**Hand-over after the visit: radio-controlled crane truck that stands up as a robot**

The buyer is a consumer toy brand that has its range made under contract. It wants a toy crane truck for children of five and up that stands up as a robot at one press of a button. With the truck form closed, no head or arms may show.

- **Volume:** 60,000 a year.
- **Size as a truck:** at most 290 long, 120 wide and 200 mm high, to fit the brand's carton.
- **Mass:** at most 800 g.
- **As a robot:** at least 230 mm to the top of the head, up within 4 s. It drives in this form too, slower if need be, and stays up with the power off.
- **Driving:** at least 0.5 m/s as a truck. It must turn round in a passage 0.5 m wide. Floors are smooth and indoors, with joints of up to 1 mm.
- **Crane:** worked by hand and stays where it is put. It carries 50 g, reaches 170 mm from its turning axis and turns 100 degrees each way. Children will press the button with the load still on, and that must not stall it.
- **Abuse:** children will hold the body down, force it up and put fingers in its way. Nothing may break or pinch hard.
- **Power:** the brand's 3.7 V, 600 mAh rechargeable pack, 14.8 mm across and 53 mm long, with its own protection and a keyed plug. It is charged outside the toy. A charge must give 25 minutes of driving.
- **Control:** the brand's 27 MHz handset, which is not part of this job.
- **Standards:** EN 71-1 and EN 62115.

The maker is a plastics moulder with hand assembly. Its moulds may have straight side cores, but no unscrewing or collapsing ones. There is no soldering on the final line, so everything electrical must plug in there.

---

## What standing up asks for

The head must reach 230 mm from a truck no higher than 200 mm. I estimate the toy at 620 g: 170 g in cab, head and arms, 90 g in deck and torso, 110 g in the crane, and the rest in the rear body. The heavy rear body stays on the floor as the robot's feet, and the cab rises to become its chest.

| Choice | Taken | Alternative, and why it loses |
|---|---|---|
| Raising the cab | Parallelogram with 142 mm sides, swung 70° | A mast needs 133 mm of stroke under a deck 66 mm high, so three stages. A single hinge tips the cab by 70° and needs a second drive to level it. |
| Steering | Two driven sides and a caster | Front wheels steered 30° on a 106 mm wheelbase sweep a circle of about 550 mm, too wide for the passage. They also sit on the arms. |
| Lift drive | Crank and rod | The same gearbox straight on the hinge gives 0.40 N m, where 0.49 is needed. |
| Head and arms | Worked by the linkage | Motors of their own need more bridges, and more leads across the moving hip. |

The cab rises 142 × sin 70° = 133 mm and stays level. The head rises another 23 mm through a roof hatch, so its top stands about 260 mm above the floor.

## Lifting, holding and letting go

With the body down, the moment at the upper hinge is 9.81 × (0.17 × 0.142 + 0.09 × 0.071 + 0.11 × 0.065) = 0.37 N m. A 50 g load on the drawn-out boom, 249 mm from the hinge, adds 0.12.

A 130-size motor drives a worm and three spur stages: 28 × 3.6 × 3.2 × 3.2 = 1,032 to 1. At an assumed 30 % efficiency the crank gets 1.3 mN m × 1,032 × 0.3 = 0.40 N m. The crank has a radius of 31 mm and sweeps 123°. At 8,000 rpm that takes 2.6 s.

The worm's lead angle is atan(0.5 / 6) = 4.8°, so it should hold the robot up without power.

A spring-loaded ring of ramps in the gear train slips when a child forces or blocks the body. Spring and flanks give 18 N × tan 56° × 5.5 mm × 3.2 = 0.47 N m at the crank. I expect about 0.57 with friction. The controller also watches the current while lowering, and raises the body again if it climbs by 0.15 A.

| Motion | Needs | Has |
|---|---|---|
| Lift at the start, with load | 0.49 N m | 1.0 N m (rod levers 32 and 12.7 mm) |
| Lift 15° up, the tightest place | 0.45 N m | 0.65 N m |
| Driving, at 1.2 m/s² | 0.62 × 1.2 = 0.74 N, plus rolling drag | 2 × 23 mN m / 19.5 mm = 2.4 N |
| Boom, drawn out with load | 0.09 N m, plus about 0.06 for the boom | about 0.4 N m, estimated |
| Boom slide | 0.5 N, plus its own weight | about 8 N, estimated |

The springs that bring the head down take about 0.04 N m of the lift's margin, and friction in the pins takes a further share, so the loaded lift is the first thing to test.

## Six wheels, of which two carry

One motor drives each side through three 3 : 1 stages, and an idler links the rear and middle wheels. 8,000 / 27 = 296 rpm on 39 mm tyres gives 0.60 m/s.

The middle pair stands 1.5 mm lower than the others. The truck rests on it and on a 14 mm caster 60 mm ahead, so it turns on the spot. The unsteered front tyres stay just clear of the floor.

The robot's weight moves back, and it settles onto the rear pair as well. It then runs at half speed, and a heel under the tail catches it if it rocks further.

## Head and arms without motors

As the cab rises, the upper link turns against it. A pin 20 mm from the cab's pivot pushes up a lifter that carries the head. Grooves in the lifter swing the arm links by 66°, which moves each arm 22 mm outwards. Door, fender and front wheel together make one arm, so nothing extra has to be hidden.

The pin only pushes. Two soft springs bring the lifter down, so a finger trapped on the way down meets about 3 N.

## A crane set by hand

Turret, boom and slide each click against moulded leaf springs. The turret turns 125° each way. The hook stands 151 mm from the turning axis, and 199 mm with the boom drawn out. A load hangs plumb under the hook's pivot, which brings the full reach to 188 mm.

Sideways, the load tips with 50 g × 143 mm = 7.2 g m. Once it has rocked onto a front tyre, the truck resists with 620 g × 45 mm = 28 g m, less a little for the swung boom.

## Pieces and how they are made

At 60,000 a year nearly every piece earns its own mould.

| Pieces | Material | Process | What it asks of the shape |
|---|---|---|---|
| Shells, panels, gear cases, rims | ABS | injection moulding | mostly 1.6 to 1.8 mm walls, 0.6° draft, straight side cores for pin holes |
| Most gears; crank, rod, lifter, arm links, click springs, caster fork | acetal | injection moulding | drawn along their axes where possible |
| Worm, idler, clutch pinion, slew and caster wheels, hook | PA6 | injection moulding | worm parted through its axis, so nothing unscrews |
| Mirrors, beacons, lenses | PC | injection moulding | cemented pegs or screws |
| Tyres | TPE | injection moulding | tread strips out of its grooves |
| Hinge pins and axles | steel C10C, zinc plated | cold heading | one head, knurled where pressed |
| Springs | spring steel | coiling | closed ends |
| Board | FR4 | two-layer circuit board | all parts on top |

Motors, switches, speaker, LEDs, dowels, screws and plugs are bought.

## Leads through a moving hip

The board sits on top of the wheel gearbox. Every lead to it but the aerial ends in a keyed plug, with separate plug series for supply, switch, motors and signals.

Four leads go to the chest's lamp and speaker. They cross the hip on its axis and are held 6 mm before and behind it, so they bend through the 70° instead of pulling.

## Building it and opening it again

1. Close both gearboxes and screw them into the chassis. Pin on the torso, press on the middle wheels and plug in the leads while the board is in the open.
2. Fit the rear body with upper link, deck and crane, then pin the rod to the crank.
3. Pin on the cab, then the arms. Hook the front behind the visor and screw it on.
4. Add tail box, battery and door.

One captive screw frees the battery. Six more let the rear body swing up off the board.

## Check against the brief

| Target | Verdict |
|---|---|
| 290 × 120 × 200 mm | met: 260 × 107 × 174 |
| 800 g | 620 g estimated, perhaps up to 710; to be weighed |
| Head at 230 mm | met: about 260 |
| Up in 4 s | 2.6 s calculated; to be tested with load |
| Drives as a robot | met: 0.3 m/s |
| Stays up without power | to be tested; depends on friction in the worm |
| 0.5 m/s | met: 0.60 at the motor's rating |
| Turns in 0.5 m | met: sweeps about 340 mm, or 400 with the boom drawn out |
| Floor joints of 1 mm | to be tested; the caster should climb about 1.5 |
| 50 g, 170 mm, 100° each way | reach and angle met: 188 mm with the load plumb, 125°; holding to be tested |
| Load left on while standing up | missed with the turret slewed, where the clutch can slip; facing forward, to be tested; 0.65 N m against 0.45 at the tightest place, before the head's springs and friction in the pins |
| 25 minutes | 600 mAh / 1 A = 36 minutes; to be tested |
| Head and arms hidden | met: the closed hatch clears the head by about 2 mm, and the arms are the truck's own doors, fenders and front wheels |
| Battery pack, 27 MHz handset | the pack fits, and comes out by one screw for charging; the radio link is to be tested, with the receiver tuned on the line |
| Abuse, EN 71-1, EN 62115 | missed at the gaps round hips and deck, which can pinch hard; the rest to be tested |
| Side cores only, no soldering on the final line | met: the worm parts through its axis and no hole has a moulded thread; leads come soldered and plug in, the aerial already on its board |

These weak spots remain. The model that follows still has the first two, which hold up its release; I accept only the last two:
- The gaps round hips and deck stay open; close to a hinge the clutch alone allows a hard pinch, so current sensing has to help. Wherever they can pinch hard, they must be closed to fingers or stay wide enough for one through the whole stroke.
- For now the turret must face forward before the toy stands up; slewed to either side, it can meet a side locker, and the clutch slips. It must get a free path through the whole lift at every slewing angle.
- The hook hangs plumb only up to 58° of boom slope, so a load may slide off as the robot rises. The brief asks only that a load doesn't stall the lift.
- The caster limits the truck to smooth floors.

design.py (build123d, millimetres) builds the pieces and their assembly, and ends with product, the parts list, where each made piece names the folder of its shop programs. Its other words: bodies: what moves as one, the first standing still; joins: how the copies of a body hold; joints: a tree, each at 0 in the pose drawn; stops: copies that meet at the end of a range; loops: pins that close a linkage; couples: gears, screws, belts and cables; followers: pushed along until they touch; rolls: how it runs on the floor; springs: their two ends; cables: drawn only; order: each copy with the way it comes from, and how far; show: about six seconds of the product at work; along: threaded on before the wire is fixed; bends: pressed aside as the other moves; yearly: how many are made in a year; spec: the ratings, loads, sizes and flows of such a product; drives: what moves each axis; tools: tool points with their payload. Part 1 of 4:

FILE: design.py
"""TITAN radio-controlled crane truck that stands up as a robot."""

import functools
import math

from build123d import *


# The truck's frame: x forward from the tail, y to the left, z up from the lowest points of the front and rear tyres.
# Body panels are drawn in it; crane pieces, running gear and hardware about their own axes.

# ---------------------------------------------------------------- mouldings and hardware
WALL = 1.8  # outer panels
THIN = 1.6  # frames and gear cases
DRAFT = 0.6  # degrees
SLOPE = math.tan(math.radians(DRAFT))
COVE, ROOT = 0.9, 0.5  # radii in the inside corners between walls, and at the roots of ribs and bosses
SHUT_OFF = math.tan(math.radians(4))  # lean of the edges along which a mould's halves shut on each other
SCREW, PILOT, CLEAR, BOSS, WELL = 2.3, 1.8, 2.6, 5, 5.2  # tapping screws: thread, pilot, clearance, boss, room for the head
PIN, PIN_TIGHT, PIN_FREE = 2.5, 2.47, 2.7  # knurled hinge pins and their holes
AXLE, AXLE_TIGHT, AXLE_FREE = 3, 2.96, 3.2  # knurled axles and their holes
SHAFT, SHAFT_TIGHT, SHAFT_FREE = 2, 1.98, 2.2  # ISO 2338 dowels and their holes
GEAR_TIGHT = 1.96  # in acetal and nylon: pinions and worm on the 130 motor's 2 mm shaft, and the caster's fork
PEG_PLAY = 0.05  # room for solvent cement round moulded pegs
HINGE_PIN, LONG_PIN, KING_PIN, LINK_PIN, IDLE_AXLE, DRIVE_AXLE = 7, 9, 12, 28, 16, 25  # shank lengths
LINK_GRIP = 7  # length of a link pin's knurl, and of the land in the middle of a link that takes it
LONG_SCREW, SHORT_SCREW = 8, 6.5  # each bites two diameters or more
BACKLASH, SHIFT = 0.2, 0.3  # in modules; pinions are shifted out and wheels in
MOTOR_D, MOTOR_FLATS, MOTOR_CAN, MOTOR_TAIL, MOTOR_SHAFT = 20, 15, 25, 2, 7  # standard 130 motor

# ---------------------------------------------------------------- wheels
TYRE_D, RIM_D, REAR_TYRE, FRONT_TYRE = 39, 22, 17, 13
TRACK, MIDDLE_TRACK = 47.5, 49.5  # from the truck's middle to the tyres' outer faces
TYRE_STRETCH = 0.5  # by which a tyre's bore is smaller than its rim
# The truck stands on its middle pair and the caster, about half on each, and spins on the spot; the robot leans back onto the rear pair.
RIDE = 1.5  # by which the middle pair stands lower than the others; the play of all pins lets the front pair sink 1.2
DRIVE, MIDDLE, FRONT = (47, TYRE_D / 2), (93, TYRE_D / 2 - RIDE), (199, TYRE_D / 2)  # (x, z) of the axles
CASTER_X, CASTER_D, CASTER_TRAIL, CASTER_SEAT, CASTER_TOP = 153.5, 14, 6, 16.5, 23.6
CASTER_THRUST, CASTER_WELL = 4.5, 27.4  # on so small a boss it swivels at 0.5 N, and the tyres give 1.9
CASTER_AXLE, CASTER_CROWN = (-CASTER_TRAIL, CASTER_D / 2 - RIDE), (CASTER_SEAT - 3.2, CASTER_SEAT - 0.5)

# ---------------------------------------------------------------- wheel gearbox, about the rear axle
PINION, DRIVE_TEETH, IDLER_TEETH, DRIVE_MODULE = 10, 30, 70, 0.5  # three stages of 3 : 1 to the rear wheel, and an idler on to the middle one
DRIVE_CENTRES, IDLER_CENTRES = (DRIVE_MODULE * (count + DRIVE_TEETH) / 2 for count in (PINION, IDLER_TEETH))
DRIVE_MOTOR, SECOND_ANGLE = (8.1, 15.5), {1: 125, -1: 80}  # the left motor lies ahead of the axle, the right one behind it
DRIVE_CASE = [(55.7, -9.8), (55.7, 8.2, 9.6), (43.4, 8.2), (43.4, 29.5, 20), (-17.6, 29.5, 2.4), (-17.6, -9.8)]
DRIVE_SCREW, PLATE_SCREW, DRIVE_FOOT, IDLER_SPIGOT = (-12.6, -4.8), (44.6, 10.1), (107, 22.4), 5  # the foot is in the truck's plan
PLATE_Y, COVER_Y, PLATE_STEP, DRIVE_CASE_Y = (13.6, 15.2), (19.2, 20.6), 18, (23.6, 25.1)  # the plate steps out round the lift gearbox
GEAR_Y, GEAR_FACE, GEAR_LENGTH = (15.4, 18.1, 20.9), 2.4, 5.3  # where the three wheels begin
AXLE_HEADS = (13.5, 15.9)  # y under the heads of the rear and middle axles

# ---------------------------------------------------------------- the lift, (x, z)
LIFT = 70  # degrees from truck to robot
REACH = 142  # both long sides of the parallelogram
HIP_UPPER, HIP_LOWER = (28, 57), (100, 30)
CAB_UPPER, CAB_LOWER = (HIP_UPPER[0] + REACH, HIP_UPPER[1]), (HIP_LOWER[0] + REACH, HIP_LOWER[1])
CRANK, CRANK_R, CRANK_START, ROD_TOP = (92, 42.5), 31, -6, (75, 67)  # the rod's top lies up in the pedestal, so that it starts well off the line to the hip
CRANK_Y, CRANK_HEX, CRANK_SEAT = (12.4, 16.4), 6, 15.6  # the crank's washer lies on the seat
ROD_Y, ROD_LUGS = (18.4, 21.2), [(15.45, 18.25), (21.35, 24.15)]
FORK_X, FORK_CAP, ROD_SLOT = (71, 82.5), (71, 72.3), (69, 93)  # the rod's fork stands on the upper link, over a slot; a cap ties its two lugs
LIFT_MOTOR, WORM_X, WORM_D, WORM_LENGTH = (97, 20.5), 104.5, 6, 10  # the motor's front face; the worm's middle and pitch diameter
WORM_TEETH, MIDDLE_TEETH, CLUTCH_TEETH, OUTPUT_TEETH = 28, 36, 32, 32  # 1032 : 1 in all
WORM_MODULE, CLUTCH_MODULE, OUTPUT_MODULE = 0.5, 0.6, 0.8
LIFT_CASE_Y = (10.5, 12.1)
LIFT_SCREWS, LIFT_FEET, FOOT_Y, FOOT_Z = [(115, 15.4), (123, 47.6), (73.2, 34)], (80, 100), 15, 12
CLUTCH_SHAFT = (-13, 11)  # its ends
SHAFT_ROOM = 0.1  # the three shafts are pressed into the right case; their holes in the left one take up the scatter of both mouldings
CLUTCH_RAMPS, CLUTCH_RISE, CLUTCH_FLANK, CLUTCH_Y = 6, 0.7, 56, (-0.6, 2.6)  # the wheel has 1.1 of room to ride over the ramps
CLUTCH_SPRING = dict(wire=0.7, outer=6, active_coils=4, free_length=10.8, fitted_length=6.4)  # 18 N, and 20.5 on top of the ramps
FINGER_R, FINGER = 14, 4  # the torso's finger, which works the limit switches
LIMIT_FREE, LIMIT_PRESSED, LIMIT_BOTTOM = 2.5, 1.2, 0.4  # height of their plungers, which trip at 1.9
RAIL_Y, CHEEK_Y, TORSO_HALF, TORSO_TOP, BELLY = (29.2, 32.2), (26, 28.8), 25.7, 35, 15
LAMP, SPEAKER, TORSO_SCREWS = (183, 0), (208, 0), [(142, 9), (142, -18), (222, 18), (222, -18)]
LEAD_Y, LEAD_PITCH, LEAD_FREE = 14.2, 0.85, 6  # the chest's four leads lie side by side on the hip's axis, and are held this far before and behind it
LEAD_CLIPS = [(HIP_LOWER[0] - LEAD_FREE, HIP_LOWER[1]), (85, 43)]  # front ends of the slots on the lift cases; the second is on the right only

# ---------------------------------------------------------------- rear body
CHASSIS_X, CHASSIS_HALF, CHASSIS_Z, TOE_TOP, TOE_LIP = (27.2, 169.5), 28.8, (8, 41.6), 21, 16.4
HEEL_X, HEEL_HALF, HEEL_Z = (2.4, 8.8), 5, 4  # under the tail box; it catches the robot when it rocks back
BODY_PLAN = [(0, 39.3, 2), (40, 44.9), (131, 44.9)]
BODY_SCREWS = [(24.8, 27.3, CHASSIS_Z[1]), (120, 32.6, TOE_TOP)]  # x, y and height of the seat
SILL, TAIL_Z, TRAY_DEPTH, SHELF, BOX_TOP, ARCH_R = 9.6, (32, 40), 1.5, 49.8, 55, 22
BOX_X, BOX_Y, TREAD_Y, TREAD_PEGS = (53, 111), 36.2, 40.35, (62, 102)
HUMP_X, HUMP_TOP = (23.2, 69.2), 60.9  # the cover over the board
TAIL_FLOOR, TAIL_SCREW, DOOR_SCREW = 18, (12, 35.6), (18.5, 31.2)
DOOR_HALF, DOOR_NECK, DOOR_WASHER = 28, (1.9, 3.5), 1.3  # of the battery door; its captive screw's neck, and the depth of the room for the washer
BATTERY_X, BATTERY_Z, BATTERY_PLUG = 17.7, 27.4, (7.2, 0, 28)
BATTERY_D, BATTERY_LENGTH = 14.8, 53  # 14500 cell with protection and sleeve
BOARD_AT, BOARD_SIZE, BOARD_T, BOARD_HOLES = (46.5, 0, 50), (32, 48), 1.6, [(-12.1, 20.6), (-12.1, -20.6)]  # on top of the wheel gearbox
SOCKETS = {"battery": (-1, 12.7, "Supply"), "switch": (1, 4.8, "Switch"),  # edge, y and kind; these two have series of their own, so that no other lead fits them
           "right motor": (-1, 3.2, "Power"), "left motor": (-1, -6.1, "Power"), "lift motor": (1, -4.7, "Power"), "chest": (1, 15.5, "Signal"), "limits": (1, -15.5, "Signal")}
SERIES = {  # sizes are depth, width and height; the plug stands out of its socket by "out"
    "Supply": dict(poles=2, pitch=2, inset=5.9, mouth=5.15, out=2, socket=(6.95, 8, 6.5), plug=(7.5, 6, 5)),  # Molex CLIK-Mate 2.0
    "Switch": dict(poles=2, pitch=1.5, inset=5.8, mouth=5.5, out=1.5, socket=(7.5, 7.5, 5.65), plug=(7.5, 4.5, 4.5)),  # JST ZE
    "Power": dict(poles=2, pitch=2, inset=5.15, mouth=4.4, out=2, socket=(6, 7.9, 5.5), plug=(6.85, 5.8, 4.5)),  # JST PH
    "Signal": dict(poles=4, pitch=1.5, inset=4.75, mouth=4, out=2, socket=(6, 9, 3.7), plug=(5, 7.5, 2.7))}  # JST ZH
PLUG_GRIP = 0.04  # by which a plug is wider than its socket
AERIAL_PAD = (-14, -13)
POWER_SWITCH, POWER_SCREWS, POWER_Z = (52, 0), 15, 15.7  # slide switch with M2.5 ears

# ---------------------------------------------------------------- deck and crane
DECK_X, DECK_HALF, DECK_Z, DECK_SCREWS = (16.5, 156), 35.5, (50.5, 64.5), [(86, 25), (130, 25)]
DECK_WINDOWS = [(51, 66.5), (71.5, 97.5), (104.5, 139)]  # under the pedestal; the slew's click spring stands on the bar between the front two
PEDESTAL_X, PEDESTAL_HALF, PEDESTAL_TOP, PEDESTAL_PEG = (35.5, 143), 34, 74.6, (44, 24)
SLEW_X, SLEW_D, SLEW_WHEEL_Z, SLEW_CLICKS, SLEW = 89, 10, 69.3, 36, 125  # each way, until the counterweight meets the cab
TURRET_Z = (75, 78)  # its floor
TURRET_PLAN = [(9, -36, 9), (131, -36, 10), (131, 11.6), (144, 11.6), (144, 36, 3), (9, 36, 9)]
TURRET_SCREWS = [(30, 17, 98), (30, -17, 98), (74, -27, 89.8), (74, 27, 89.8), (115, -2, 84.7)]  # x, y and height of the seat
FLOOR_RIBS = [((79, 7.3), (107, 7.3), 86), ((78.4, 7), (74.5, 24), 84), ((78.5, 5), (33, 17), 81)]  # from spigot to screws: ends and height
STEPS = [(88.5, 95.5), (96.5, 90.5), (104.5, 85.7), (113, 81.3)]  # where each tread of the stair begins
CHEEK_GAP, ENGINE_TOP, COVER_PEGS = 11.6, 109.2, [(42, 15), (42, -15)]
BOOM_PIVOT, BOOM_SLOPE, BOOM_RISE, BOOM_CLICK, SECTOR_R = (93, 104), 16.5, 69, 6, 13  # it clicks all the way up, until its heel lands on the turret
SECTOR_FLAT = 3  # where the flat after the last click ends; it takes the gate
BOOM_HEIGHT, BOOM_END, BOOM_MOUTH, BOOM_TRAVEL, INNER_TAIL = 23.5, 121, 104, 50, 48
BOOM_RIBS, BOOM_SCREWS = (39, 59, 79.5, 100), [(43.5, 11.7), (110, 25), (110, -1.5)]
HEAD_U, HEAD_HALF, HEAD_SCREWS, HEAD_LUG = 130.2, 11, [(140.5, 10.7), (147.5, 19.8)], (147.7, -2)
HOOK_EYE, HOOK_NECK, HOOK_CENTRE, HOOK_T = (140.2, -4.2), (145.3, -15.8), (147.7, -20.3), 3
HOOK_BORE, HOOK_SWING = 2.7, 84  # it turns on two spigots, far enough to hang plumb up to 58 degrees of slope
HOOK_WASHER, HOOK_SQUEEZE = (5, 1), 0.35  # a foam washer keeps the empty hook where it is set, and lets a load swing it
LEAF_LENGTH, LEAF_WIDTH, LEAF_T, LEAF_NOSE, LEAF_PRESS, SLIDE_LEAF = 28, 7, 1.2, 2.6, 0.35, 103  # click springs of 13 N a mm

# ---------------------------------------------------------------- cab
CAB_PLAN = [(150, 41), (238, 45), (253.2, 44.5, 13), (256.2, 0, 300)]  # at z = 38
CAB_LEAN, DOOR_FRONT, BELT, VISOR, VISOR_SEAM, GUTTER = 2.3, 238, 71.3, 92, 38.5, 96.7
ROOF_ROWS = [(92, 0, 0), (94.5, 0.3, 0.5), (97, 0.8, 1.7), (99.4, 2, 4.4), (101.4, 4.6, 9.4), (102.8, 9, 16.5)]  # z, and how far sides and front have drawn in
ROOF_ROOM = [(92, 1.8, 1.8), (94.3, 2.1, 2.3), (96.4, 2.6, 3.3), (98.3, 3.5, 5.5), (99.9, 5.6, 10.1), (101, 9.5, 16.9)]
PLINTH_TOP, HATCH_SEAM, HATCH_PIVOT, HATCH_LUG, ROOF_BARS = 106.3, 187, (190.5, 109.7), (7.2, 13.7), (182, 193.5, 200.5, 207.5, 214.5)
BEACON, BEACON_D, BEACON_HEIGHT = (219, 26.3), 12.5, 8
ROOF_POSTS, POST_TOP, CAB_FLOOR = [(180.5, 13.5), (231, 15)], 94, (42, 43.6)
BUMPER_PLAN = [(232, 47), (247.5, 46.6, 6), (256.6, 32.5, 12), (258, 0, 300)]
BUMPER_Z, LENS_Z, LENS_PEG, BUMPER_SCREW, BUMPER_TAB = (17, 41.5), 26.5, 37.5, (239, 33.4), 34.6
BULKHEAD_X, GRILLE_SCREW, APRON_SCREW, SCREEN_SCREW = (243.4, 245), (18, 51), (18, 65), (10, 76)
SCREEN_LIP, BULKHEAD_RIB = 1.8, 14  # the lip hooks behind the visor, and the ribs lean on the roof's posts
GRILLE = [(27.5, 39.5, 2), (31, 59.5)]
MIRROR_X, MIRROR_PEGS, MIRROR_PEG = 231.3, (93.8, 66), 2.8
MIRROR_SLOT = 0.3  # the upper peg locates the mirror; the lower one has this much room each way in a slot under its flange
WINDOW = [(191.5, 75.8, 2), (192.3, 91, 2), (240, 91), (240, BELT), (227, BELT, 3), (222, 75.8, 4)]

# ---------------------------------------------------------------- head and arms
LIFTER_X, LEVER_R, HEAD_Z = 201, 20, (86, 106)
GUIDE_Y, GUIDE_FOOT, GUIDE_ROD, GUIDE_SOCKET = 12.5, 43, 60, 100  # the rods stand between cab floor and roof
GUIDE_Z = (46.3, 62.5)  # of the lifter's two guide blocks
LIFTER_SPRING = dict(wire=0.3, outer=4.9, active_coils=30, free_length=68.5, fitted_length=GUIDE_SOCKET - GUIDE_Z[1])  # 0.9 N each, and 1.5 with the head up
SPRING_SEAT = 5.2  # diameter of the roof's sockets, on whose ends the springs bear
STUB_D, GROOVE_X = 3, (2.9, 5.3)  # the inner links' stubs run in grooves on the lifter's faces, this far from its middle
ARM_LINK, LINK_WIDTH, LINK_PARTING, LUG_WIDTH, ARM_LEVER = 24, 20, -8.5, 26, 21
INNER_PIVOT, OUTER_PIVOT = (24, 64.5), (33.5, 54.5)  # (y, z) on the cab
CARRIER_Y, PANEL_Y, DOOR_SCREWS, DOOR_SEAT = (36.9, 38.5), 43, [(181, 68), (225, 57)], 34.5


# ---------------------------------------------------------------- sketches and features
PLANES = {"x": (Plane.YZ, 1), "y": (Plane.XZ, -1), "z": (Plane.XY, 1)}  # sketches lie in (y, z), (x, z) and (x, y)
SIDES = (1, -1)  # left, right


def polar(at, radius, angle):
    """The point at that radius and angle from another."""
    return (at[0] + radius * math.cos(math.radians(angle)), at[1] + radius * math.sin(math.radians(angle)))


def bearing(a, b):
    """The direction from a to b, in degrees."""
    return math.degrees(math.atan2(b[1] - a[1], b[0] - a[0]))


def meet(a, ra, b, rb, side):
    """The point ra from a and rb from b, left (1) or right (-1) of the line from a to b."""
    d = math.dist(a, b)
    return polar(a, ra, bearing(a, b) + side * math.degrees(math.acos((ra * ra + d * d - rb * rb) / (2 * ra * d))))


def outline(corners, inset=0.0):
    """A sketch from its corners, (u, v) or (u, v, radius); inset moves all its edges inward."""
    points = [Vector(c[0], c[1]) for c in corners]
    if sum(a.cross(b).Z for a, b in zip(points, points[1:] + points[:1])) < 0:
        return outline(corners[::-1], inset)
    runs = []
    for k, p in enumerate(points):
        come, go = (p - points[k - 1]).normalized(), (points[(k + 1) % len(points)] - p).normalized()
        turn = math.atan2(come.cross(go).Z, come.dot(go))
        inward = Vector(-(come + go).Y, (come + go).X).normalized()
        p, sense = p + inward * (inset / math.cos(turn / 2)), math.copysign(1, turn)
        radius = corners[k][2] - sense * inset if len(corners[k]) > 2 and corners[k][2] else 0
        reach = radius * abs(math.tan(turn / 2))
        runs.append([p - come * reach, p + inward * (sense * radius * (1 / math.cos(turn / 2) - 1)), p + go * reach] if radius > 0.25 else [p])
    edges = []
    for run, after in zip(runs, runs[1:] + runs[:1]):
        edges += [Edge.make_three_point_arc(*run)] if len(run) > 1 else []
        edges += [Edge.make_line(run[-1], after[0])] if (run[-1] - after[0]).length > 1e-6 else []
    return Face(Wire(edges))


def both(half):
    """The corners of a plan that is symmetric about the truck's middle, from those of its left half."""
    return half + [(c[0], -c[1], *c[2:]) for c in half[::-1] if c[1]]


def across(half):
    """The corners of a section that is symmetric about u = 0."""
    return half + [(-c[0], *c[1:]) for c in half[::-1] if c[0]]


def rect(u0, u1, v0, v1, radius=0):
    return outline([(u0, v0, radius), (u1, v0, radius), (u1, v1, radius), (u0, v1, radius)])


def disc(at, d):
    return Face(Wire.make_circle(d / 2, Plane((*at, 0))))


def hull(*circles):
    """The sketch round circles (centre, diameter), listed anticlockwise."""
    pairs = list(zip(circles, circles[1:] + circles[:1]))
    normals = [bearing(a, b) - math.degrees(math.acos((da - db) / 2 / math.dist(a, b))) for (a, da), (b, db) in pairs]
    edges = []
    for k, ((a, da), (b, db)) in enumerate(pairs):
        sweep = (normals[k] - normals[k - 1]) % 360
        edges.append(Edge.make_three_point_arc(*(polar(a, da / 2, normals[k - 1] + sweep * f) for f in (0, 0.5, 1))))
        edges.append(Edge.make_line(polar(a, da / 2, normals[k]), polar(b, db / 2, normals[k])))
    return Face(Wire(edges))


def slot(a, b, width):
    return hull((a, width), (b, width))


def prism(axis, sketch, start, end, taper=DRAFT, edge=0.0, bevel=0.0):
    """A sketch extruded along an axis; it narrows toward its end by the draft, and that end is rounded or chamfered."""
    plane, sense = PLANES[axis]
    way = plane.z_dir * (sense * math.copysign(1, end - start))
    face = plane.offset(sense * start) * sketch
    solid = Solid.extrude(face, way * abs(end - start))
    if taper:
        walls = [f for f in solid.faces() if abs(f.normal_at().dot(way)) < 0.5]
        solid = solid.draft(walls, Plane(face.center(), z_dir=way), taper)
    if edge or bevel:
        rim = solid.faces().sort_by(Axis((0, 0, 0), way))[-1].edges()
        solid = solid.fillet(edge, rim) if edge else solid.chamfer(bevel, None, rim)
    return solid


def rod(axis, at, d, start, end, taper=DRAFT, edge=0.0, bevel=0.0):
    """A boss, or the pin that cores a hole."""
    return prism(axis, disc(at, d), start, end, taper, edge, bevel)


def block(axis, xs, ys, zs, radius=0, taper=DRAFT, edge=0.0):
    """A box that is drafted along the axis, from the first to the second of its two sizes there."""
    (start, end), u, v = {"x": (xs, ys, zs), "y": (ys, xs, zs), "z": (zs, xs, ys)}[axis]
    return prism(axis, rect(*sorted(u), *sorted(v), radius), start, end, taper, edge)


def wedge(axis, corners, start, end, pull, base, inset=0.0):
    """A profile extruded across the pull; the flat faces that lie along the pull are drafted away from base."""
    solid = prism(axis, outline(corners, inset), start, end, 0)
    way = Vector(*(("XYZ"[k] == pull[1]) * (1 if pull[0] == "+" else -1) for k in range(3)))
    sides = solid.faces().filter_by(GeomType.PLANE).filter_by(lambda f: abs(f.normal_at().dot(way)) < 1e-6)
    return solid.draft(sides, Plane(Vector(*(abs(c) * base for c in way)), z_dir=way), DRAFT)


def turned(profile):
    """A profile of (radius, z) corners revolved about z."""
    return Solid.revolve(Plane.XZ * outline(profile), 360, Axis.Z)


def flip(*solids):
    """Features and their mirror images on the truck's other side."""
    return [*solids, *(s.mirror(Plane.XZ) for s in solids)]


def ring(count, solid, start=0.0):
    """A circular pattern about z."""
    return [solid.rotate(Axis.Z, start + k * 360 / count) for k in range(count)]


def pad(*solids):
    add(list(solids))


def pocket(*solids):
    add(list(solids), mode=Mode.SUBTRACT)


def trim(solid):
    add(solid, mode=Mode.INTERSECT)


def corners_of(solid, inside, where):
    """The sharp inside or outside edges of a solid whose middles pass that test."""
    sides, found = {}, []
    for face in solid.faces():
        for edge in face.edges():
            sides.setdefault(edge, []).append(face)
    for edge, faces in sides.items():
        if len(faces) == 2 and where(middle := edge @ 0.5):
            a, b = (face.normal_at(middle) for face in faces)
            found += [edge] if a.get_angle(b) > 20 and solid.is_inside(middle + (a - b) * 0.02) == inside else []
    return found


def cove(part, radius, where):
    """Rounds the inside corners of the piece that is being built."""
    fillet(corners_of(part.part.solid(), True, where), radius)


def rounded(room, where, radius=COVE):
    """A pocket with rounded edges, which leaves round corners between the walls."""
    return room.solid().fillet(radius, corners_of(room.solid(), False, where))


def bore(axis, at, d, mouth, end, reach=0.3, lead=0.3, slope=0.0):
    """A cored hole with a lead-in chamfer at its mouth; the core pin stands out of the mouth by reach."""
    plane, sense = PLANES[axis]
    depth, r = abs(end - mouth), d / 2
    frame = Plane(plane.offset(sense * mouth).from_local_coords(at), z_dir=plane.z_dir * (sense * math.copysign(1, end - mouth)))
    return frame * turned([(0, -reach), (r + lead, -reach), (r + lead, 0), (r, lead), (r - slope * depth, depth), (0, depth)])


def seat(axis, at, d, mouth, end, grip=6.0, reach=0.3):
    """A deep hole for a pressed pin: a drafted lead, then a straight land of that length."""
    land = end - math.copysign(grip, end - mouth)
    lead = d + 0.1 + 2 * SLOPE * abs(land - mouth)
    return [bore(axis, at, d, land, end, 0.1, 0.04), rod(axis, at, lead, mouth - math.copysign(reach, end - mouth), land)]


def pilot(axis, at, mouth, way, depth=7.0, reach=0.3):
    """The hole for a tapping screw."""
    return bore(axis, at, PILOT + 0.05, mouth, mouth + way * depth, reach, slope=SLOPE)


def hole(axis, at, start, end, d=CLEAR):
    return rod(axis, at, d, start, end, 0)


def pair(points):
    """Places in plan, and their mirror images."""
    return [(x, s * y) for x, y in points for s in SIDES]


def teeth(module, count, shift=0.0, backlash=BACKLASH):
    """The sketch of an involute gear, 20 degree pressure angle, with a tooth on +u."""
    pitch, angle = module * count / 2, math.radians(20)
    base, tip, root = pitch * math.cos(angle), pitch + module * (0.95 + shift), pitch - module * (1.25 - shift)
    involute = lambda r: math.tan(a := math.acos(min(base / r, 1))) - a
    half = lambda r: math.degrees((math.pi / 2 + 2 * shift * math.tan(angle) - backlash / 2) / count + involute(pitch) - involute(r))
    low, edges = max(base, root), []
    flank = (low, low + 0.45 * (tip - low), tip)
    for k in range(count):
        at = lambda r, side, k=k: polar((0, 0), r, 360 * k / count + side * half(r))
        edges += [Edge.make_three_point_arc(*(at(r, side) for r in flank)) for side in SIDES]
        edges += [Edge.make_line(at(tip, -1), at(tip, 1)), Edge.make_line(at(root, 1), at(root, -1, k + 1))]
        edges += [Edge.make_line(at(root, side), at(low, side)) for side in SIDES if low > root]
    return Face(Wire(edges))


# ---------------------------------------------------------------- places that follow from the sizes
def swung(point, about, angle):
    return polar(about, math.dist(point, about), bearing(about, point) + angle)


def meshing(phase, count, at, other_count, other_at):
    """The angle at which a gear stands, so that it meshes with one that stands at phase."""
    way = bearing(at, other_at)
    return way + 180 - (phase - way) * count / other_count + 180 / other_count


DRIVE_MOTORS = {s: (s * DRIVE_MOTOR[0], DRIVE_MOTOR[1]) for s in SIDES}
SECOND_GEAR = {s: polar((0, 0), DRIVE_CENTRES, SECOND_ANGLE[s]) for s in SIDES}
FIRST_GEAR = {s: meet(SECOND_GEAR[s], DRIVE_CENTRES, DRIVE_MOTORS[s], DRIVE_CENTRES, s) for s in SIDES}
IDLER_GATE, GEAR_GATE, GATE_WELL = polar((0, 0), 13.6, 30), (3.5, 0), 0.6  # where the idler and the small wheels are gated, and how deep the gates lie
AXLE_GEARS = [(0, 0), (MIDDLE[0] - DRIVE[0], MIDDLE[1] - DRIVE[1])]
IDLER = meet(AXLE_GEARS[0], IDLER_CENTRES, AXLE_GEARS[1], IDLER_CENTRES, 1)
WORM_WHEEL = (WORM_X, LIFT_MOTOR[1] + (WORM_D + WORM_MODULE * WORM_TEETH) / 2)
MIDDLE_GEAR = polar(WORM_WHEEL, WORM_MODULE * (PINION + MIDDLE_TEETH) / 2, 35)
CLUTCH = meet(CRANK, OUTPUT_MODULE * (PINION + OUTPUT_TEETH) / 2, MIDDLE_GEAR, CLUTCH_MODULE * (PINION + CLUTCH_TEETH) / 2, 1)
WORM_LEAD = math.pi * WORM_MODULE
CRANK_PIN = polar(CRANK, CRANK_R, CRANK_START)
ROD_LENGTH = math.dist(CRANK_PIN, ROD_TOP)
LEVER_PIN = polar(CAB_UPPER, LEVER_R, -LIFT / 2)
HEAD_RISE = 2 * (CAB_UPPER[1] - LEVER_PIN[1])
ARM_SWING = 2 * math.degrees(math.asin(HEAD_RISE / 2 / ARM_LEVER))
ARM_STUB = polar((0, 0), ARM_LEVER, 180 + ARM_SWING / 2)  # from the inner link's pivot
ARM_PIVOTS = [(y, z + ARM_LINK) for y, z in (INNER_PIVOT, OUTER_PIVOT)]
LUG_X = [(LIFTER_X + s * (LINK_WIDTH / 2 + 0.2), LIFTER_X + s * (LUG_WIDTH / 2)) for s in SIDES]
# Limit switches (12.8 x 5.8 x 6.5, plunger 2.6 off the middle): the top of the case under the plunger, and its angle.
LIMITS = [((HIP_LOWER[0] + FINGER_R, HIP_LOWER[1] - FINGER / 2 - LIMIT_PRESSED), 0), (swung((HIP_LOWER[0] + FINGER_R, HIP_LOWER[1] + FINGER / 2 + LIMIT_PRESSED), HIP_LOWER, LIFT), 180 + LIFT)]
BODY_SEATS = [((x, s * y), z) for x, y, z in BODY_SCREWS for s in SIDES]
GUIDES = pair([(LIFTER_X, GUIDE_Y)])
LIMIT_HOLES = [(-2.6 + s * 3.25, -5) for s in SIDES]


def on_limit(k, point):
    (x, z), angle = LIMITS[k]
    return swung((x + point[0], z + point[1]), (x, z), angle)


# ---------------------------------------------------------------- wheels; z points outward from the tyre's outer face
def zigzag(z, waves=18):
    """A tread groove, 0.5 deep and 0.9 wide."""
    inner, outer = TYRE_D / 2 - 0.43, TYRE_D / 2 + 1
    at = lambda k: [(*polar((0, 0), r, 180 * k / waves), z + 0.7 * (-1) ** k + dz) for r, dz in ((inner, -0.45), (outer, -0.45), (outer, 0.45), (inner, 0.45))]
    faces = []
    for k in range(2 * waves):
        a, b = at(k), at(k + 1)
        faces += [Face.make_surface_from_curves(Edge.make_line(a[i - 1], a[i]), Edge.make_line(b[i - 1], b[i])) for i in range(4)]
    return Solid(Shell(faces)).fix()


def rim_seat(r, depth):
    """Where tyre and rim meet: a straight land behind the flange, then two tapers, over which the tyre is stretched."""
    return [(r, -1.4), (r, -3.8), (r - 0.15, -9), (r - 0.15 - 0.04 * (depth - 9), -depth)]


def tyre(width, grooves):
    r = TYRE_D / 2
    with BuildPart() as part:
        pad(turned([*rim_seat((RIM_D - TYRE_STRETCH) / 2, width)[::-1], (11.8, -1.4), (11.8, -0.5), (15, 0.1, 8), (r, -0.5, 2.2), (r, -width, 1.5)]))
        pocket(*ring(8, prism("z", outline([polar((0, 0), 12.8, -17), polar((0, 0), 17.4, -19), (17.4, 0), polar((0, 0), 17.4, 19), polar((0, 0), 12.8, 17), (12.8, 0)]), -width, -3, 1)))
        pocket(*ring(30, block("z", (r - 0.8, r + 1), (-0.5, 0.5), (1, -2.6), taper=0)))
        pocket(*(zigzag(z) for z in grooves))
    return part.part


def make_rear_tyre():
    return tyre(REAR_TYRE, (-4.8, -8.5, -12.2))


def make_front_tyre():
    return tyre(FRONT_TYRE, (-4.6, -8.6))


def dished_rim(track):
    r, hub_end = RIM_D / 2, 29 - track
    with BuildPart() as part:
        pad(turned([(0, -4.2), (3.9, -4.2), (4.1, -6.4), (8.6, -7.2), (9, -4.8), (9.6, -4.4), (9.8, -2.6), (10.3, -2.2), (10.6, -0.2), (11.7, -0.2, 0.5), (11.7, -1.4),
                    *rim_seat(r, 15), (9.2, -15), (8.9, -8.8), (3.3, -8), (3.15, hub_end), (0, hub_end)]))
        pad(*ring(10, rod("z", (3.2, 0), 0.9, -4.4, -3.8)))
        pocket(*ring(8, rod("z", (6.5, 0), 2.8, -4, -10, 2)), *seat("z", (0, 0), AXLE_TIGHT, hub_end, -8.4, 6 + track - TRACK))
    return part.part


def make_rear_rim():
    return dished_rim(TRACK)


def make_middle_rim():
    return dished_rim(MIDDLE_TRACK)


def make_front_rim():
    r, hub_end = RIM_D / 2, 35.8 - TRACK
    with BuildPart() as part:
        pad(turned([(0, -1.2), (1.3, -1.2), (1.6, -2), (3.4, -2), (3.8, -0.9), (4.4, -0.9), (4.6, -1.6), (7, -1.6), (9.6, -4), (10.3, -2), (10.6, -0.2), (11.7, -0.2, 0.5), (11.7, -1.4),
                    *rim_seat(r, -hub_end), (9.5, hub_end), (9.35, -5.7), (6.6, -3.2), (3.3, -3.4), (3.15, hub_end), (0, hub_end)]))
        pad(*ring(10, rod("z", (5.8, 0), 1.5, -1.8, -0.7, edge=0.4), 18))
        pocket(*ring(10, prism("z", slot((8.3, -0.3), (8.3, 0.3), 1.9), 0, -7, 0)), *seat("z", (0, 0), AXLE_TIGHT, hub_end, -3.3, 6))
    return part.part


def caster_axle_hole(reach=0.3):
    return bore("y", CASTER_AXLE, GEAR_TIGHT, 4.9, -6, reach)


def make_caster_fork():
    (x, z), (under, crown) = CASTER_AXLE, CASTER_CROWN
    with BuildPart() as part:
        pad(block("z", (x - 3, 3.6), (-5, 5), (under, crown), 1), rod("z", (0, 0), CASTER_THRUST, crown - 0.2, CASTER_SEAT), rod("z", (0.5, 0), 5.8, under + 0.2, under - 1.4))
        pad(*flip(wedge("y", [(x - 2.4, under + 0.1), (2.4, under + 0.1), (x + 2, z - 2.5, 1.5), (x - 2.2, z - 2.5, 1.5)], 2.8, 4.95, "-Z", under + 0.1)))
        pocket(bore("z", (0, 0), PIN_TIGHT, CASTER_SEAT, under - 2, lead=0.15), caster_axle_hole())
    return part.part


def make_caster_wheel():
    r = CASTER_D / 2
    with BuildPart() as part:
        pad(turned([(0, 2.6), (2.2, 2.6), (2.3, 1), (r - 1.8, 1), (r - 1.7, 2.4), (r - 0.1, 2.4, 1), (r, 0), (r - 0.1, -2.4, 1), (r - 1.7, -2.4), (r - 1.8, -1), (2.3, -1), (2.2, -2.6), (0, -2.6)]))
        pocket(bore("z", (0, 0), SHAFT_FREE, 2.6, -3))
    return part.part


# ---------------------------------------------------------------- wheel gearbox, about the rear axle
def drive_case_holes(side, reach=0.3):
    """For the screw that holds the board, and for the one that holds the foot to the chassis."""
    (x, y), (foot_x, foot_y) = BOARD_HOLES[0], DRIVE_FOOT
    return (pilot("z", (BOARD_AT[0] + x - DRIVE[0], side * y), BOARD_AT[2] - DRIVE[1], -1, reach=reach), pilot("z", (foot_x - DRIVE[0], side * foot_y), FOOT_Z - DRIVE[1], 1, reach=reach))


def drive_case(side):
    """The chassis' floor closes it below. Between the two plates it is open, so that an anvil backs the rear axles' heads."""
    (inner, outer), rim, first, second = DRIVE_CASE_Y, COVER_Y[1], FIRST_GEAR[side], SECOND_GEAR[side]
    top, foot_x, foot_z = BOARD_AT[2] - DRIVE[1], DRIVE_FOOT[0] - DRIVE[0], FOOT_Z - DRIVE[1]
    heel, sole = DRIVE_CASE[-1]
    with BuildPart() as part:
        pad(prism("y", outline(DRIVE_CASE), 0, outer, edge=0.8))
        pocket(prism("y", outline([(u, v - 3 * (v < 0), *r) for u, v, *r in DRIVE_CASE], 1.3), 0, inner),
               block("y", (-20, 60), (-0.1, PLATE_Y[0]), (24, 32)), block("y", (PLATE_STEP - 0.5, 60), (-0.1, rim), (-12, 32)))
        pad(rod("y", DRIVE_SCREW, 8.2, inner + 0.2, 0), rod("y", first, 4.6, inner + 0.5, GEAR_Y[2]), rod("y", IDLER, IDLER_SPIGOT, inner + 0.5, rim, bevel=0.3), rod("y", PLATE_SCREW, BOSS + 0.2, rim, outer + 1.7),
            *(rod("y", at, 8, inner + 0.5, y) for at, y in zip(AXLE_GEARS, (CHASSIS_HALF, outer + 1.7))), *(rod("y", at, 4.6, inner + 0.5, outer + 1.75) for at in (first, second)),
            *(block("y", (-16.8, -14.6), (inner + 0.2, PLATE_Y[1]), (v, v + 1.4)) for v in (1, 19)),  # the plate lies on these
            block("y", (-16.4, -10.2), (inner + 0.2, BOARD_HOLES[0][1] - 2.4), (top - 7.8, top - 1.8)), block("y", (-15.2, -10), (PLATE_Y[0], outer - 1), (top - 2.2, top + 0.03)),
            block("y", (8, 10), (PLATE_Y[0], outer - 1), (top - 2.2, top)),  # and the board on these
            block("y", (DRIVE_CASE[0][0] - 1.2, foot_x + 2.6), (rim, outer - 0.2), (foot_z - 0.02, foot_z + 8)), block("y", (foot_x - 2.6, foot_x + 2.6), (rim, rim - 0.7), (foot_z, foot_z + 8)))
        pocket(*(rod("y", at, 5.7, inner, CHASSIS_HALF + 0.1) for at in AXLE_GEARS), bore("y", first, SHAFT_TIGHT, GEAR_Y[2], outer + 0.8), bore("y", second, SHAFT_TIGHT, inner, outer + 0.8),
               rod("y", IDLER, 2.4, outer + 0.1, rim + 1.3), pilot("y", PLATE_SCREW, rim, 1), *drive_case_holes(1),
               prism("y", outline([(heel - 1, sole + 1.4), (heel - 1, sole - 1), (heel + 1.4, sole - 1)]), -1, outer + 1, 0))  # this bevel clears the cove of the chassis' floor
        if side > 0:
            pocket(rod("y", DRIVE_SCREW, WELL + 0.5, outer + 0.1, 2), hole("y", DRIVE_SCREW, -1, 3))
        else:
            pocket(rod("y", DRIVE_SCREW, WELL + 0.5, outer + 0.1, 8.2), pilot("y", DRIVE_SCREW, 0, 1))
            mirror(about=Plane.XZ, mode=Mode.REPLACE)
    return part.part


def make_left_drive_case():
    return drive_case(1)


def make_right_drive_case():
    return drive_case(-1)


def motor_plate(side):
    """Its rear part carries the motors, and its front part covers the idler and the middle wheel's gear."""
    (inner, outer), (back, rim), step, (rear, middle) = PLATE_Y, COVER_Y, PLATE_STEP, AXLE_GEARS
    nose, tail, first, second, low, high = DRIVE_MOTORS[side], DRIVE_MOTORS[-side], FIRST_GEAR[side], SECOND_GEAR[side], -9.6, 27.9
    with BuildPart() as part:
        pad(prism("y", outline([(-16.05, low), (step - 0.2, low), (step - 0.2, high), (-16.05, high, 2.5)]), inner, outer),
            wedge("z", [(step - 1.6, inner), (step - 0.1, inner), (step + 0.3, rim), (step - 1.2, rim)], low, high, "+Y", inner),
            prism("y", outline(DRIVE_CASE, 0.25), back, rim) & block("y", (step, 60), (back, rim), (-12, 32)), rod("y", PLATE_SCREW, BOSS + 0.2, back, rim))
        pad(rod("y", rear, 6, outer - 0.2, GEAR_Y[1] - 0.3), rod("y", middle, 6, back + 0.2, AXLE_HEADS[1] + 0.1), rod("y", second, 4, outer - 0.2, GEAR_Y[1] - 0.1), rod("y", tail, 12.6, inner + 0.2, inner - 1.8),
            *(rod("y", at, 3.8, inner + 0.2, inner - 1) & block("y", (side * 0.5, -side * 12), (inner + 1, inner - 2), (0, 30)) for at in (first, second)),  # the gear shafts are shut in between two blind holes
            block("y", (-0.56, 0.56), (inner + 0.2, inner - 4.5), (DRIVE_MOTOR[1] - 6, DRIVE_MOTOR[1] + 6)))  # this rib keeps both motors from turning
        pocket(bore("y", tail, 10.2, inner - 1.8, inner), bore("y", nose, 6.1, inner, 16), *(bore("y", at, AXLE_FREE + 0.05, y + 0.1, rim + 1, slope=SLOPE) for at, y in zip(AXLE_GEARS, AXLE_HEADS)),
               bore("y", first, SHAFT + 0.05, outer, inner + 0.1, lead=0.2), bore("y", second, SHAFT + 0.1, GEAR_Y[1] - 0.1, inner + 0.1, lead=0.15, slope=SLOPE), hole("y", PLATE_SCREW, back - 1, rim + 1),
               prism("y", outline([(-20, -12), (DRIVE_SCREW[0] + 4.2, -12), (DRIVE_SCREW[0] + 4.2, DRIVE_SCREW[1] + 4.2, 4.1), (-20, DRIVE_SCREW[1] + 4.2)]), inner - 1, outer + 1, 0))
        if side < 0:
            mirror(about=Plane.XZ, mode=Mode.REPLACE)
    return part.part


def make_left_motor_plate():
    return motor_plate(1)


def make_right_motor_plate():
    return motor_plate(-1)


def make_motor_pinion():
    with BuildPart() as part:
        pad(prism("y", teeth(DRIVE_MODULE, PINION, SHIFT), 0, 4.5, 0))
        pocket(bore("y", (0, 0), GEAR_TIGHT, 0, 5, lead=0.2))
    return part.part


def gate_well(at):
    """Keeps the gate's vestige under the back of a wheel, which runs close to the motor plate."""
    return rod("y", at, 2.2, 0, GATE_WELL, 20)


def make_drive_gear():
    with BuildPart() as part:
        pad(prism("y", teeth(DRIVE_MODULE, DRIVE_TEETH, -SHIFT), 0, GEAR_FACE, 0), prism("y", teeth(DRIVE_MODULE, PINION, SHIFT), GEAR_FACE, GEAR_LENGTH, 0))
        pocket(bore("y", (0, 0), SHAFT_FREE, GEAR_LENGTH, -1, lead=0.15), gate_well(GEAR_GATE))
    return part.part


def make_axle_gear():
    with BuildPart() as part:
        pad(prism("y", teeth(DRIVE_MODULE, DRIVE_TEETH, -SHIFT), 0, GEAR_FACE, 0), rod("y", (0, 0), 5.4, GEAR_FACE, 29 - GEAR_Y[2], bevel=0.3))
        pocket(bore("y", (0, 0), AXLE_TIGHT, 0, 10), gate_well(GEAR_GATE))
    return part.part


def make_idler():
    with BuildPart() as part:
        pad(prism("y", teeth(DRIVE_MODULE, IDLER_TEETH, SHIFT), 0, GEAR_FACE, 0), rod("y", (0, 0), 8.4, GEAR_FACE, GEAR_FACE + 0.2), rod("y", (0, 0), 8.4, 0, -0.2))
        pocket(bore("y", (0, 0), IDLER_SPIGOT + 0.2, GEAR_FACE + 0.2, -1), *(hole("y", polar((0, 0), 10.4, 60 * k), -1, 3, 8.4) for k in range(6)), gate_well(IDLER_GATE))
    return part.part


# ---------------------------------------------------------------- lift gearbox
def lift_outline(inset):
    circles = [((70.7, 13.6), 4.8), (LIFT_SCREWS[0], 8.4), (MIDDLE_GEAR, 23.2), (LIFT_SCREWS[1], 8.4), (CLUTCH, 24.4), (CRANK, 31.4), (LIFT_SCREWS[2], 9.4)]
    return hull(*((at, d - 2 * inset) for at, d in circles))


def lift_foot_holes(side, reach=0.3):
    return [pilot("z", (x, side * FOOT_Y), FOOT_Z, 1, reach=reach) for x in LIFT_FEET]


def lift_case(side):
    inner, outer = (side * y for y in LIFT_CASE_Y)
    deep, (nose, axis_z) = inner + side * 0.3, LIFT_MOTOR
    tail = nose - MOTOR_CAN
    stops = {1: (6.2, 6.2, 9.5), -1: (-1.7, -1, -9.7)}[side]  # where the bosses end, at worm wheel, middle gear and clutch
    with BuildPart() as part:
        pad(prism("y", lift_outline(0), 0, outer, edge=1))
        pocket(prism("y", lift_outline(THIN), 0, inner, edge=0.65))
        pad(rod("y", WORM_WHEEL, BOSS, deep, stops[0]), rod("y", MIDDLE_GEAR, BOSS, deep, stops[1]), rod("y", CLUTCH, 6.4, deep, stops[2]),
            *([rod("y", CLUTCH, 5.5, outer + 0.5, CLUTCH_SHAFT[0] - 1.4)] if side < 0 else []),
            *(rod("y", at, 7.8 if side > 0 else 6.8, deep, 0) for at in LIFT_SCREWS),
            block("y", (nose + 0.05, nose + 1.7), (deep, 0), (12, axis_z + 4.8)), block("y", (tail - 3.2, tail - 0.05), (deep, 0), (12.4, axis_z + 7)),
            *(block("y", (x - 2.8, x + 2.8), (inner + side * 0.5, side * (FOOT_Y + 2.8)), (FOOT_Z, FOOT_Z + 8.2)) for x in LIFT_FEET),
            *(block("y", (x - 5, x), (outer - side * 0.3, side * 17.1), (z + s * 0.5, z + s * 1.7)) for x, z in LEAD_CLIPS[:1 + (side < 0)] for s in SIDES))  # the leads are pressed in between these ribs
        pocket(hole("x", (0, axis_z), nose - 1, nose + 3, 6.1), hole("x", (0, axis_z), tail - MOTOR_TAIL - 0.2, tail + 1, 10.1) & block("y", (tail - MOTOR_TAIL - 0.15, tail + 2), (0, side * 6), (10, 30)), *lift_foot_holes(side),
               bore("y", CRANK, 7.25, inner, side * 13), bore("y", CLUTCH, PIN_TIGHT if side < 0 else PIN + SHAFT_ROOM, stops[2], CLUTCH_SHAFT[side > 0] + side * 0.1, lead=0.2),
               *(s for at, y in zip((WORM_WHEEL, MIDDLE_GEAR), stops) for s in seat("y", at, SHAFT_TIGHT if side < 0 else SHAFT + SHAFT_ROOM, y, side * 11.1, 2.9)))
        if side > 0:
            pocket(*(rod("y", at, WELL + 0.2, outer + 0.1, 2) for at in LIFT_SCREWS), *(hole("y", at, -1, 3) for at in LIFT_SCREWS))
        else:
            pad(*(rod("y", on_limit(k, at), 2 - PEG_PLAY, outer + 0.5, outer - 3, 0, bevel=0.3) for k in (0, 1) for at in LIMIT_HOLES))
            pocket(*(pilot("y", at, 0, -1, 9) for at in LIFT_SCREWS), block("y", (tail + 0.3, tail + 3.6), (inner + 0.5, outer - 0.5), (axis_z - 4.6, axis_z + 4.6), taper=0))
    return part.part


def make_left_lift_case():
    return lift_case(1)


def make_right_lift_case():
    return lift_case(-1)


def worm_bore(reach=0.3):
    return bore("z", (0, 0), GEAR_TIGHT, 0, WORM_LENGTH + 1, reach)


def make_worm():
    r, lead, slope = WORM_D / 2, WORM_LEAD, math.tan(math.radians(20))
    half = lambda radius: lead / 4 + 0.04 + (radius - r) * slope
    root, out = r - 1.25 * WORM_MODULE, r + WORM_MODULE + 0.1
    groove = Solid.sweep(Plane.XZ * outline([(root, -half(root)), (out, -half(out)), (out, half(out)), (root, half(root))]), Edge.make_helix(lead, lead, r), is_frenet=True)
    with BuildPart() as part:
        pad(hole("z", (0, 0), 0, WORM_LENGTH, WORM_D + 1.8 * WORM_MODULE).rotate(Axis.Z, 45))
        for k in range(-1, math.ceil(WORM_LENGTH / lead) + 1):
            pocket(groove.moved(Pos(0, 0, k * lead)))
        pocket(worm_bore())
    return part.part

def make_worm_wheel():
    with BuildPart() as part:
        pad(prism("y", teeth(WORM_MODULE, WORM_TEETH), -1.5, 1.5, 0), prism("y", teeth(WORM_MODULE, PINION, SHIFT), 1.5, 6, 0))
        pocket(bore("y", (0, 0), SHAFT_FREE, -1.5, 7))
    return part.part


def make_middle_gear():
    with BuildPart() as part:
        pad(prism("y", teeth(WORM_MODULE, MIDDLE_TEETH, -SHIFT), 3.7, 6, 0), prism("y", teeth(CLUTCH_MODULE, PINION, SHIFT), -0.8, 3.7, 0))
        pocket(bore("y", (0, 0), SHAFT_FREE, -0.8, 7))
    return part.part


def clutch_ramps(d, height):
    return [rod("y", polar((0, 0), 5.5, 360 * k / CLUTCH_RAMPS), d, CLUTCH_Y[0], CLUTCH_Y[0] + height, 90 - CLUTCH_FLANK) for k in range(CLUTCH_RAMPS)]


def make_clutch_wheel():
    with BuildPart() as part:
        pad(prism("y", teeth(CLUTCH_MODULE, CLUTCH_TEETH, -SHIFT), *CLUTCH_Y, 0), rod("y", (0, 0), 4.5, CLUTCH_Y[1], CLUTCH_Y[1] + 2))  # the spigot centres the spring
        pocket(bore("y", (0, 0), PIN_FREE, CLUTCH_Y[0], 6), *clutch_ramps(2.84, CLUTCH_RISE + 0.2))
    return part.part


def make_clutch_pinion():
    """Its greased ramps carry the lift with a load on the hook, and let go when the body is blocked or forced."""
    with BuildPart() as part:
        pad(prism("y", teeth(OUTPUT_MODULE, PINION, SHIFT), -9.7, -2.6, 0), rod("y", (0, 0), 15, -2.6, CLUTCH_Y[0]), *clutch_ramps(2.8, CLUTCH_RISE))
        pocket(bore("y", (0, 0), PIN_FREE, CLUTCH_Y[0], -10))
    return part.part


def hexagon(flats):
    return outline([polar((0, 0), flats / math.sqrt(3), 60 * k) for k in range(6)])


def make_output_gear():
    inner, outer = LIFT_CASE_Y
    with BuildPart() as part:
        pad(prism("y", teeth(OUTPUT_MODULE, OUTPUT_TEETH, -SHIFT), -9.5, -3.5, 0))
        pocket(rod("y", (0, 0), 19, -3.5, -5.5, 3), rod("y", (0, 0), 19, -9.5, -7.5, 3))
        pad(rod("y", (0, 0), 9, -6.5, inner - 0.2), rod("y", (0, 0), 9, -6.5, 0.2 - inner), rod("y", (0, 0), 7.05, 10, CRANK_Y[0]), rod("y", (0, 0), 7.05, -10, -outer, bevel=0.3),
            prism("y", hexagon(CRANK_HEX - 0.04), CRANK_Y[0], CRANK_SEAT, bevel=0.3))
        pocket(rod("y", (0, 0), 4, -outer, 5.5), pilot("y", (0, 0), CRANK_SEAT, -1, 8.3))
    return part.part


def make_crank():
    with BuildPart() as part:
        pad(prism("y", hull(((0, 0), 12), ((CRANK_R, 0), 7.5)), *CRANK_Y, edge=0.5), rod("y", (CRANK_R, 0), 6.3, CRANK_Y[1] - 0.2, ROD_Y[0] - 0.15))
        pocket(prism("y", hull(((9, 0), 6), ((CRANK_R - 6, 0), 4.2)), CRANK_Y[1], CRANK_Y[1] - 2, 3), prism("y", hexagon(CRANK_HEX), *CRANK_Y), rod("y", (0, 0), 7.4, CRANK_Y[1] + 0.1, CRANK_SEAT),
               bore("y", (CRANK_R, 0), PIN_TIGHT, ROD_Y[0] - 0.15, 12))
    return part.part


def make_rod():
    ends = [(0, 0), (ROD_LENGTH, 0)]
    with BuildPart() as part:
        pad(*(rod("y", at, 7, *ROD_Y) for at in ends), prism("y", rect(0, ROD_LENGTH, -3.1, 3.1), *ROD_Y))
        pocket(*(bore("y", at, PIN_FREE, ROD_Y[1], ROD_Y[0] - 1) for at in ends))
    return part.part


# ---------------------------------------------------------------- rear body
def chassis_side_holes(side, reach=0.3):
    return [bore("y", HIP_LOWER, PIN_FREE, side * 28.65, side * 25, reach)]


def make_chassis():
    (rear, front), (bottom, top), floor = CHASSIS_X, CHASSIS_Z, CHASSIS_Z[0] + THIN
    plan = both([(rear, CHASSIS_HALF, 2.5), (front, CHASSIS_HALF, 7)])
    feet, caster = pair([*((x, FOOT_Y) for x in LIFT_FEET), DRIVE_FOOT]), (CASTER_X, 0)
    switch = [(POWER_SWITCH[0] + s * POWER_SCREWS / 2, POWER_SWITCH[1]) for s in SIDES]
    well = (rod("z", caster, CASTER_WELL + 2 * THIN, floor - 0.2, CASTER_SEAT + THIN, edge=1) + rod("z", caster, CASTER_WELL + 4 * THIN, floor - 0.4, floor)).solid()
    with BuildPart() as part:
        pad(prism("z", outline(plan), top, bottom, edge=1.2))
        pocket(prism("z", outline(both([(rear, CHASSIS_HALF, 3.1), plan[1]]), THIN), top, floor, edge=THIN / 2), prism("y", outline([(108, top + 1), (116, TOE_TOP), (162.5, TOE_TOP), (168, TOE_LIP), (front + 2, TOE_LIP), (front + 2.5, top + 1)]), -40, 40, 0),
               *(prism("y", hull((at, d), ((at[0], top + 5), d + 2 * SHUT_OFF * (top + 5 - at[1]))), -40, 40, 0) for at, d in ((DRIVE, 8.1), (MIDDLE, 5.9))))  # the wheel gearbox hangs in these slots
        pad(*flip(prism("z", outline([(22.2, 23.6, 2.6), (rear + 0.9, 23.6), (rear + 0.9, 27.6), (rear, 29.8, 2), (22.2, 29.8, 2.6)]), top, top - THIN), block("z", (BODY_SCREWS[1][0] - 3.5, BODY_SCREWS[1][0] + 3.5), (27.6, 36), (TOE_TOP, TOE_TOP - THIN), 1),
                  block("z", (159.6, 161.8), (20, 27.4), (floor - 0.2, HIP_LOWER[1] - 5)),  # in the truck the torso lies on these
                  block("z", (HIP_LOWER[0] - 2.6, HIP_LOWER[0] + 4), (25.8, 27.8), (floor - 0.2, 35)), block("z", (HIP_LOWER[0] + 3.2, DRIVE_FOOT[0] + 3), (DRIVE_FOOT[1], 27.6), (floor - 0.2, FOOT_Z - 0.1))),
            well.fillet(ROOT, corners_of(well, True, lambda p: p.Z < floor + 1)) & prism("z", outline(plan, 0.3), top, bottom), rod("z", caster, 6.4, CASTER_SEAT + 0.5, CASTER_TOP),
            *(rod("z", at, 8, floor - 0.2, FOOT_Z) for at in feet), *(rod("z", at, BOSS, floor - 0.2, POWER_Z) for at in switch))
        cove(part, ROOT, lambda p: abs(p.Z - floor) < 0.01 and abs(p.Y) < 25 and p.X < DRIVE_FOOT[0] + 5 or abs(p.Z - CASTER_SEAT - THIN) < 0.01)
        pocket(block("z", (LIFT_FEET[0] - 5, LIFT_FEET[1] + 5), (-LIFT_CASE_Y[1] - 0.2, LIFT_CASE_Y[1] + 0.2), (FOOT_Z + 1, FOOT_Z - 0.9)),
               *flip(block("z", (MIDDLE[0] - 2.5, MIDDLE[0] + 2.5), (LIFT_CASE_Y[1], AXLE_HEADS[1] - 0.5), (bottom, floor + 0.1), taper=0)),  # anvils come up through these to back the middle axles' heads
               rod("z", caster, CASTER_WELL, bottom, CASTER_SEAT, edge=THIN / 2), bore("z", caster, PIN_FREE, CASTER_TOP, CASTER_SEAT - 1), *(rod("z", at, WELL, bottom, FOOT_Z - THIN) for at in feet), *(hole("z", at, bottom, 13) for at in feet),
               *(hole("z", at, z - 2, z + 1) for at, z in BODY_SEATS), *(pilot("z", at, POWER_Z, -1, 6.6) for at in switch),
               block("z", (POWER_SWITCH[0] - 3.2, POWER_SWITCH[0] + 3.2), (POWER_SWITCH[1] - 1.8, POWER_SWITCH[1] + 1.8), (bottom, floor + 0.1), taper=0), *chassis_side_holes(1), *chassis_side_holes(-1))
    return part.part


def body_blocks(w):
    """The rear body's masses: its outside for w = 0, the room under it for w = WALL."""
    plan = prism("z", outline(both(BODY_PLAN), w), SILL, 70)
    tail = TAIL_Z[1] - TRAY_DEPTH * bool(w)
    toe = [(112.6, SHELF), (113.5, 37.5), (129.9, 24.8), (131.6, 0)] if w else [(113.5, SHELF), (113.5, 37.5), (129, 25.5), (140, 25.5), (140, 0)]  # inside, its two risers lean for the mould's shut-off
    side = wedge("y", [(-5, 0), (-5, tail), (34.5, tail), (41, 43.8, 14), (BOX_X[0], 43.8), (BOX_X[0], SHELF), *toe], -50, 50, "+Z", 45, w)
    boxes = flip(block("z", (BOX_X[0] + w + 0.1, BOX_X[1] - w), (BOX_Y + w, 50), (44, BOX_TOP - 2 * w)))
    return [*(plan & s for s in (side, *boxes)), block("z", (20 + w, 60), (w - 32, 32 - w), (30, SHELF - w), 2),
            block("z", (HUMP_X[0] + w * 0.8 - 0.15, HUMP_X[1] - w * 0.8), (w - CHEEK_Y[1] - 0.1, CHEEK_Y[1] + 0.1 - w), (45, HUMP_TOP - w * 0.9), 3 - w, edge=2.5 - w)]


def body_side_holes(side, reach=0.3):
    return [bore("y", HIP_UPPER, PIN_TIGHT, side * 28.75, side * 22.8, reach)]


def tread_outline(inset):
    return rect(BOX_X[0] + 1.6 + inset, BOX_X[1] - 1.6 - inset, TREAD_Y - 2.75 + inset, TREAD_Y + 2.75 - inset)
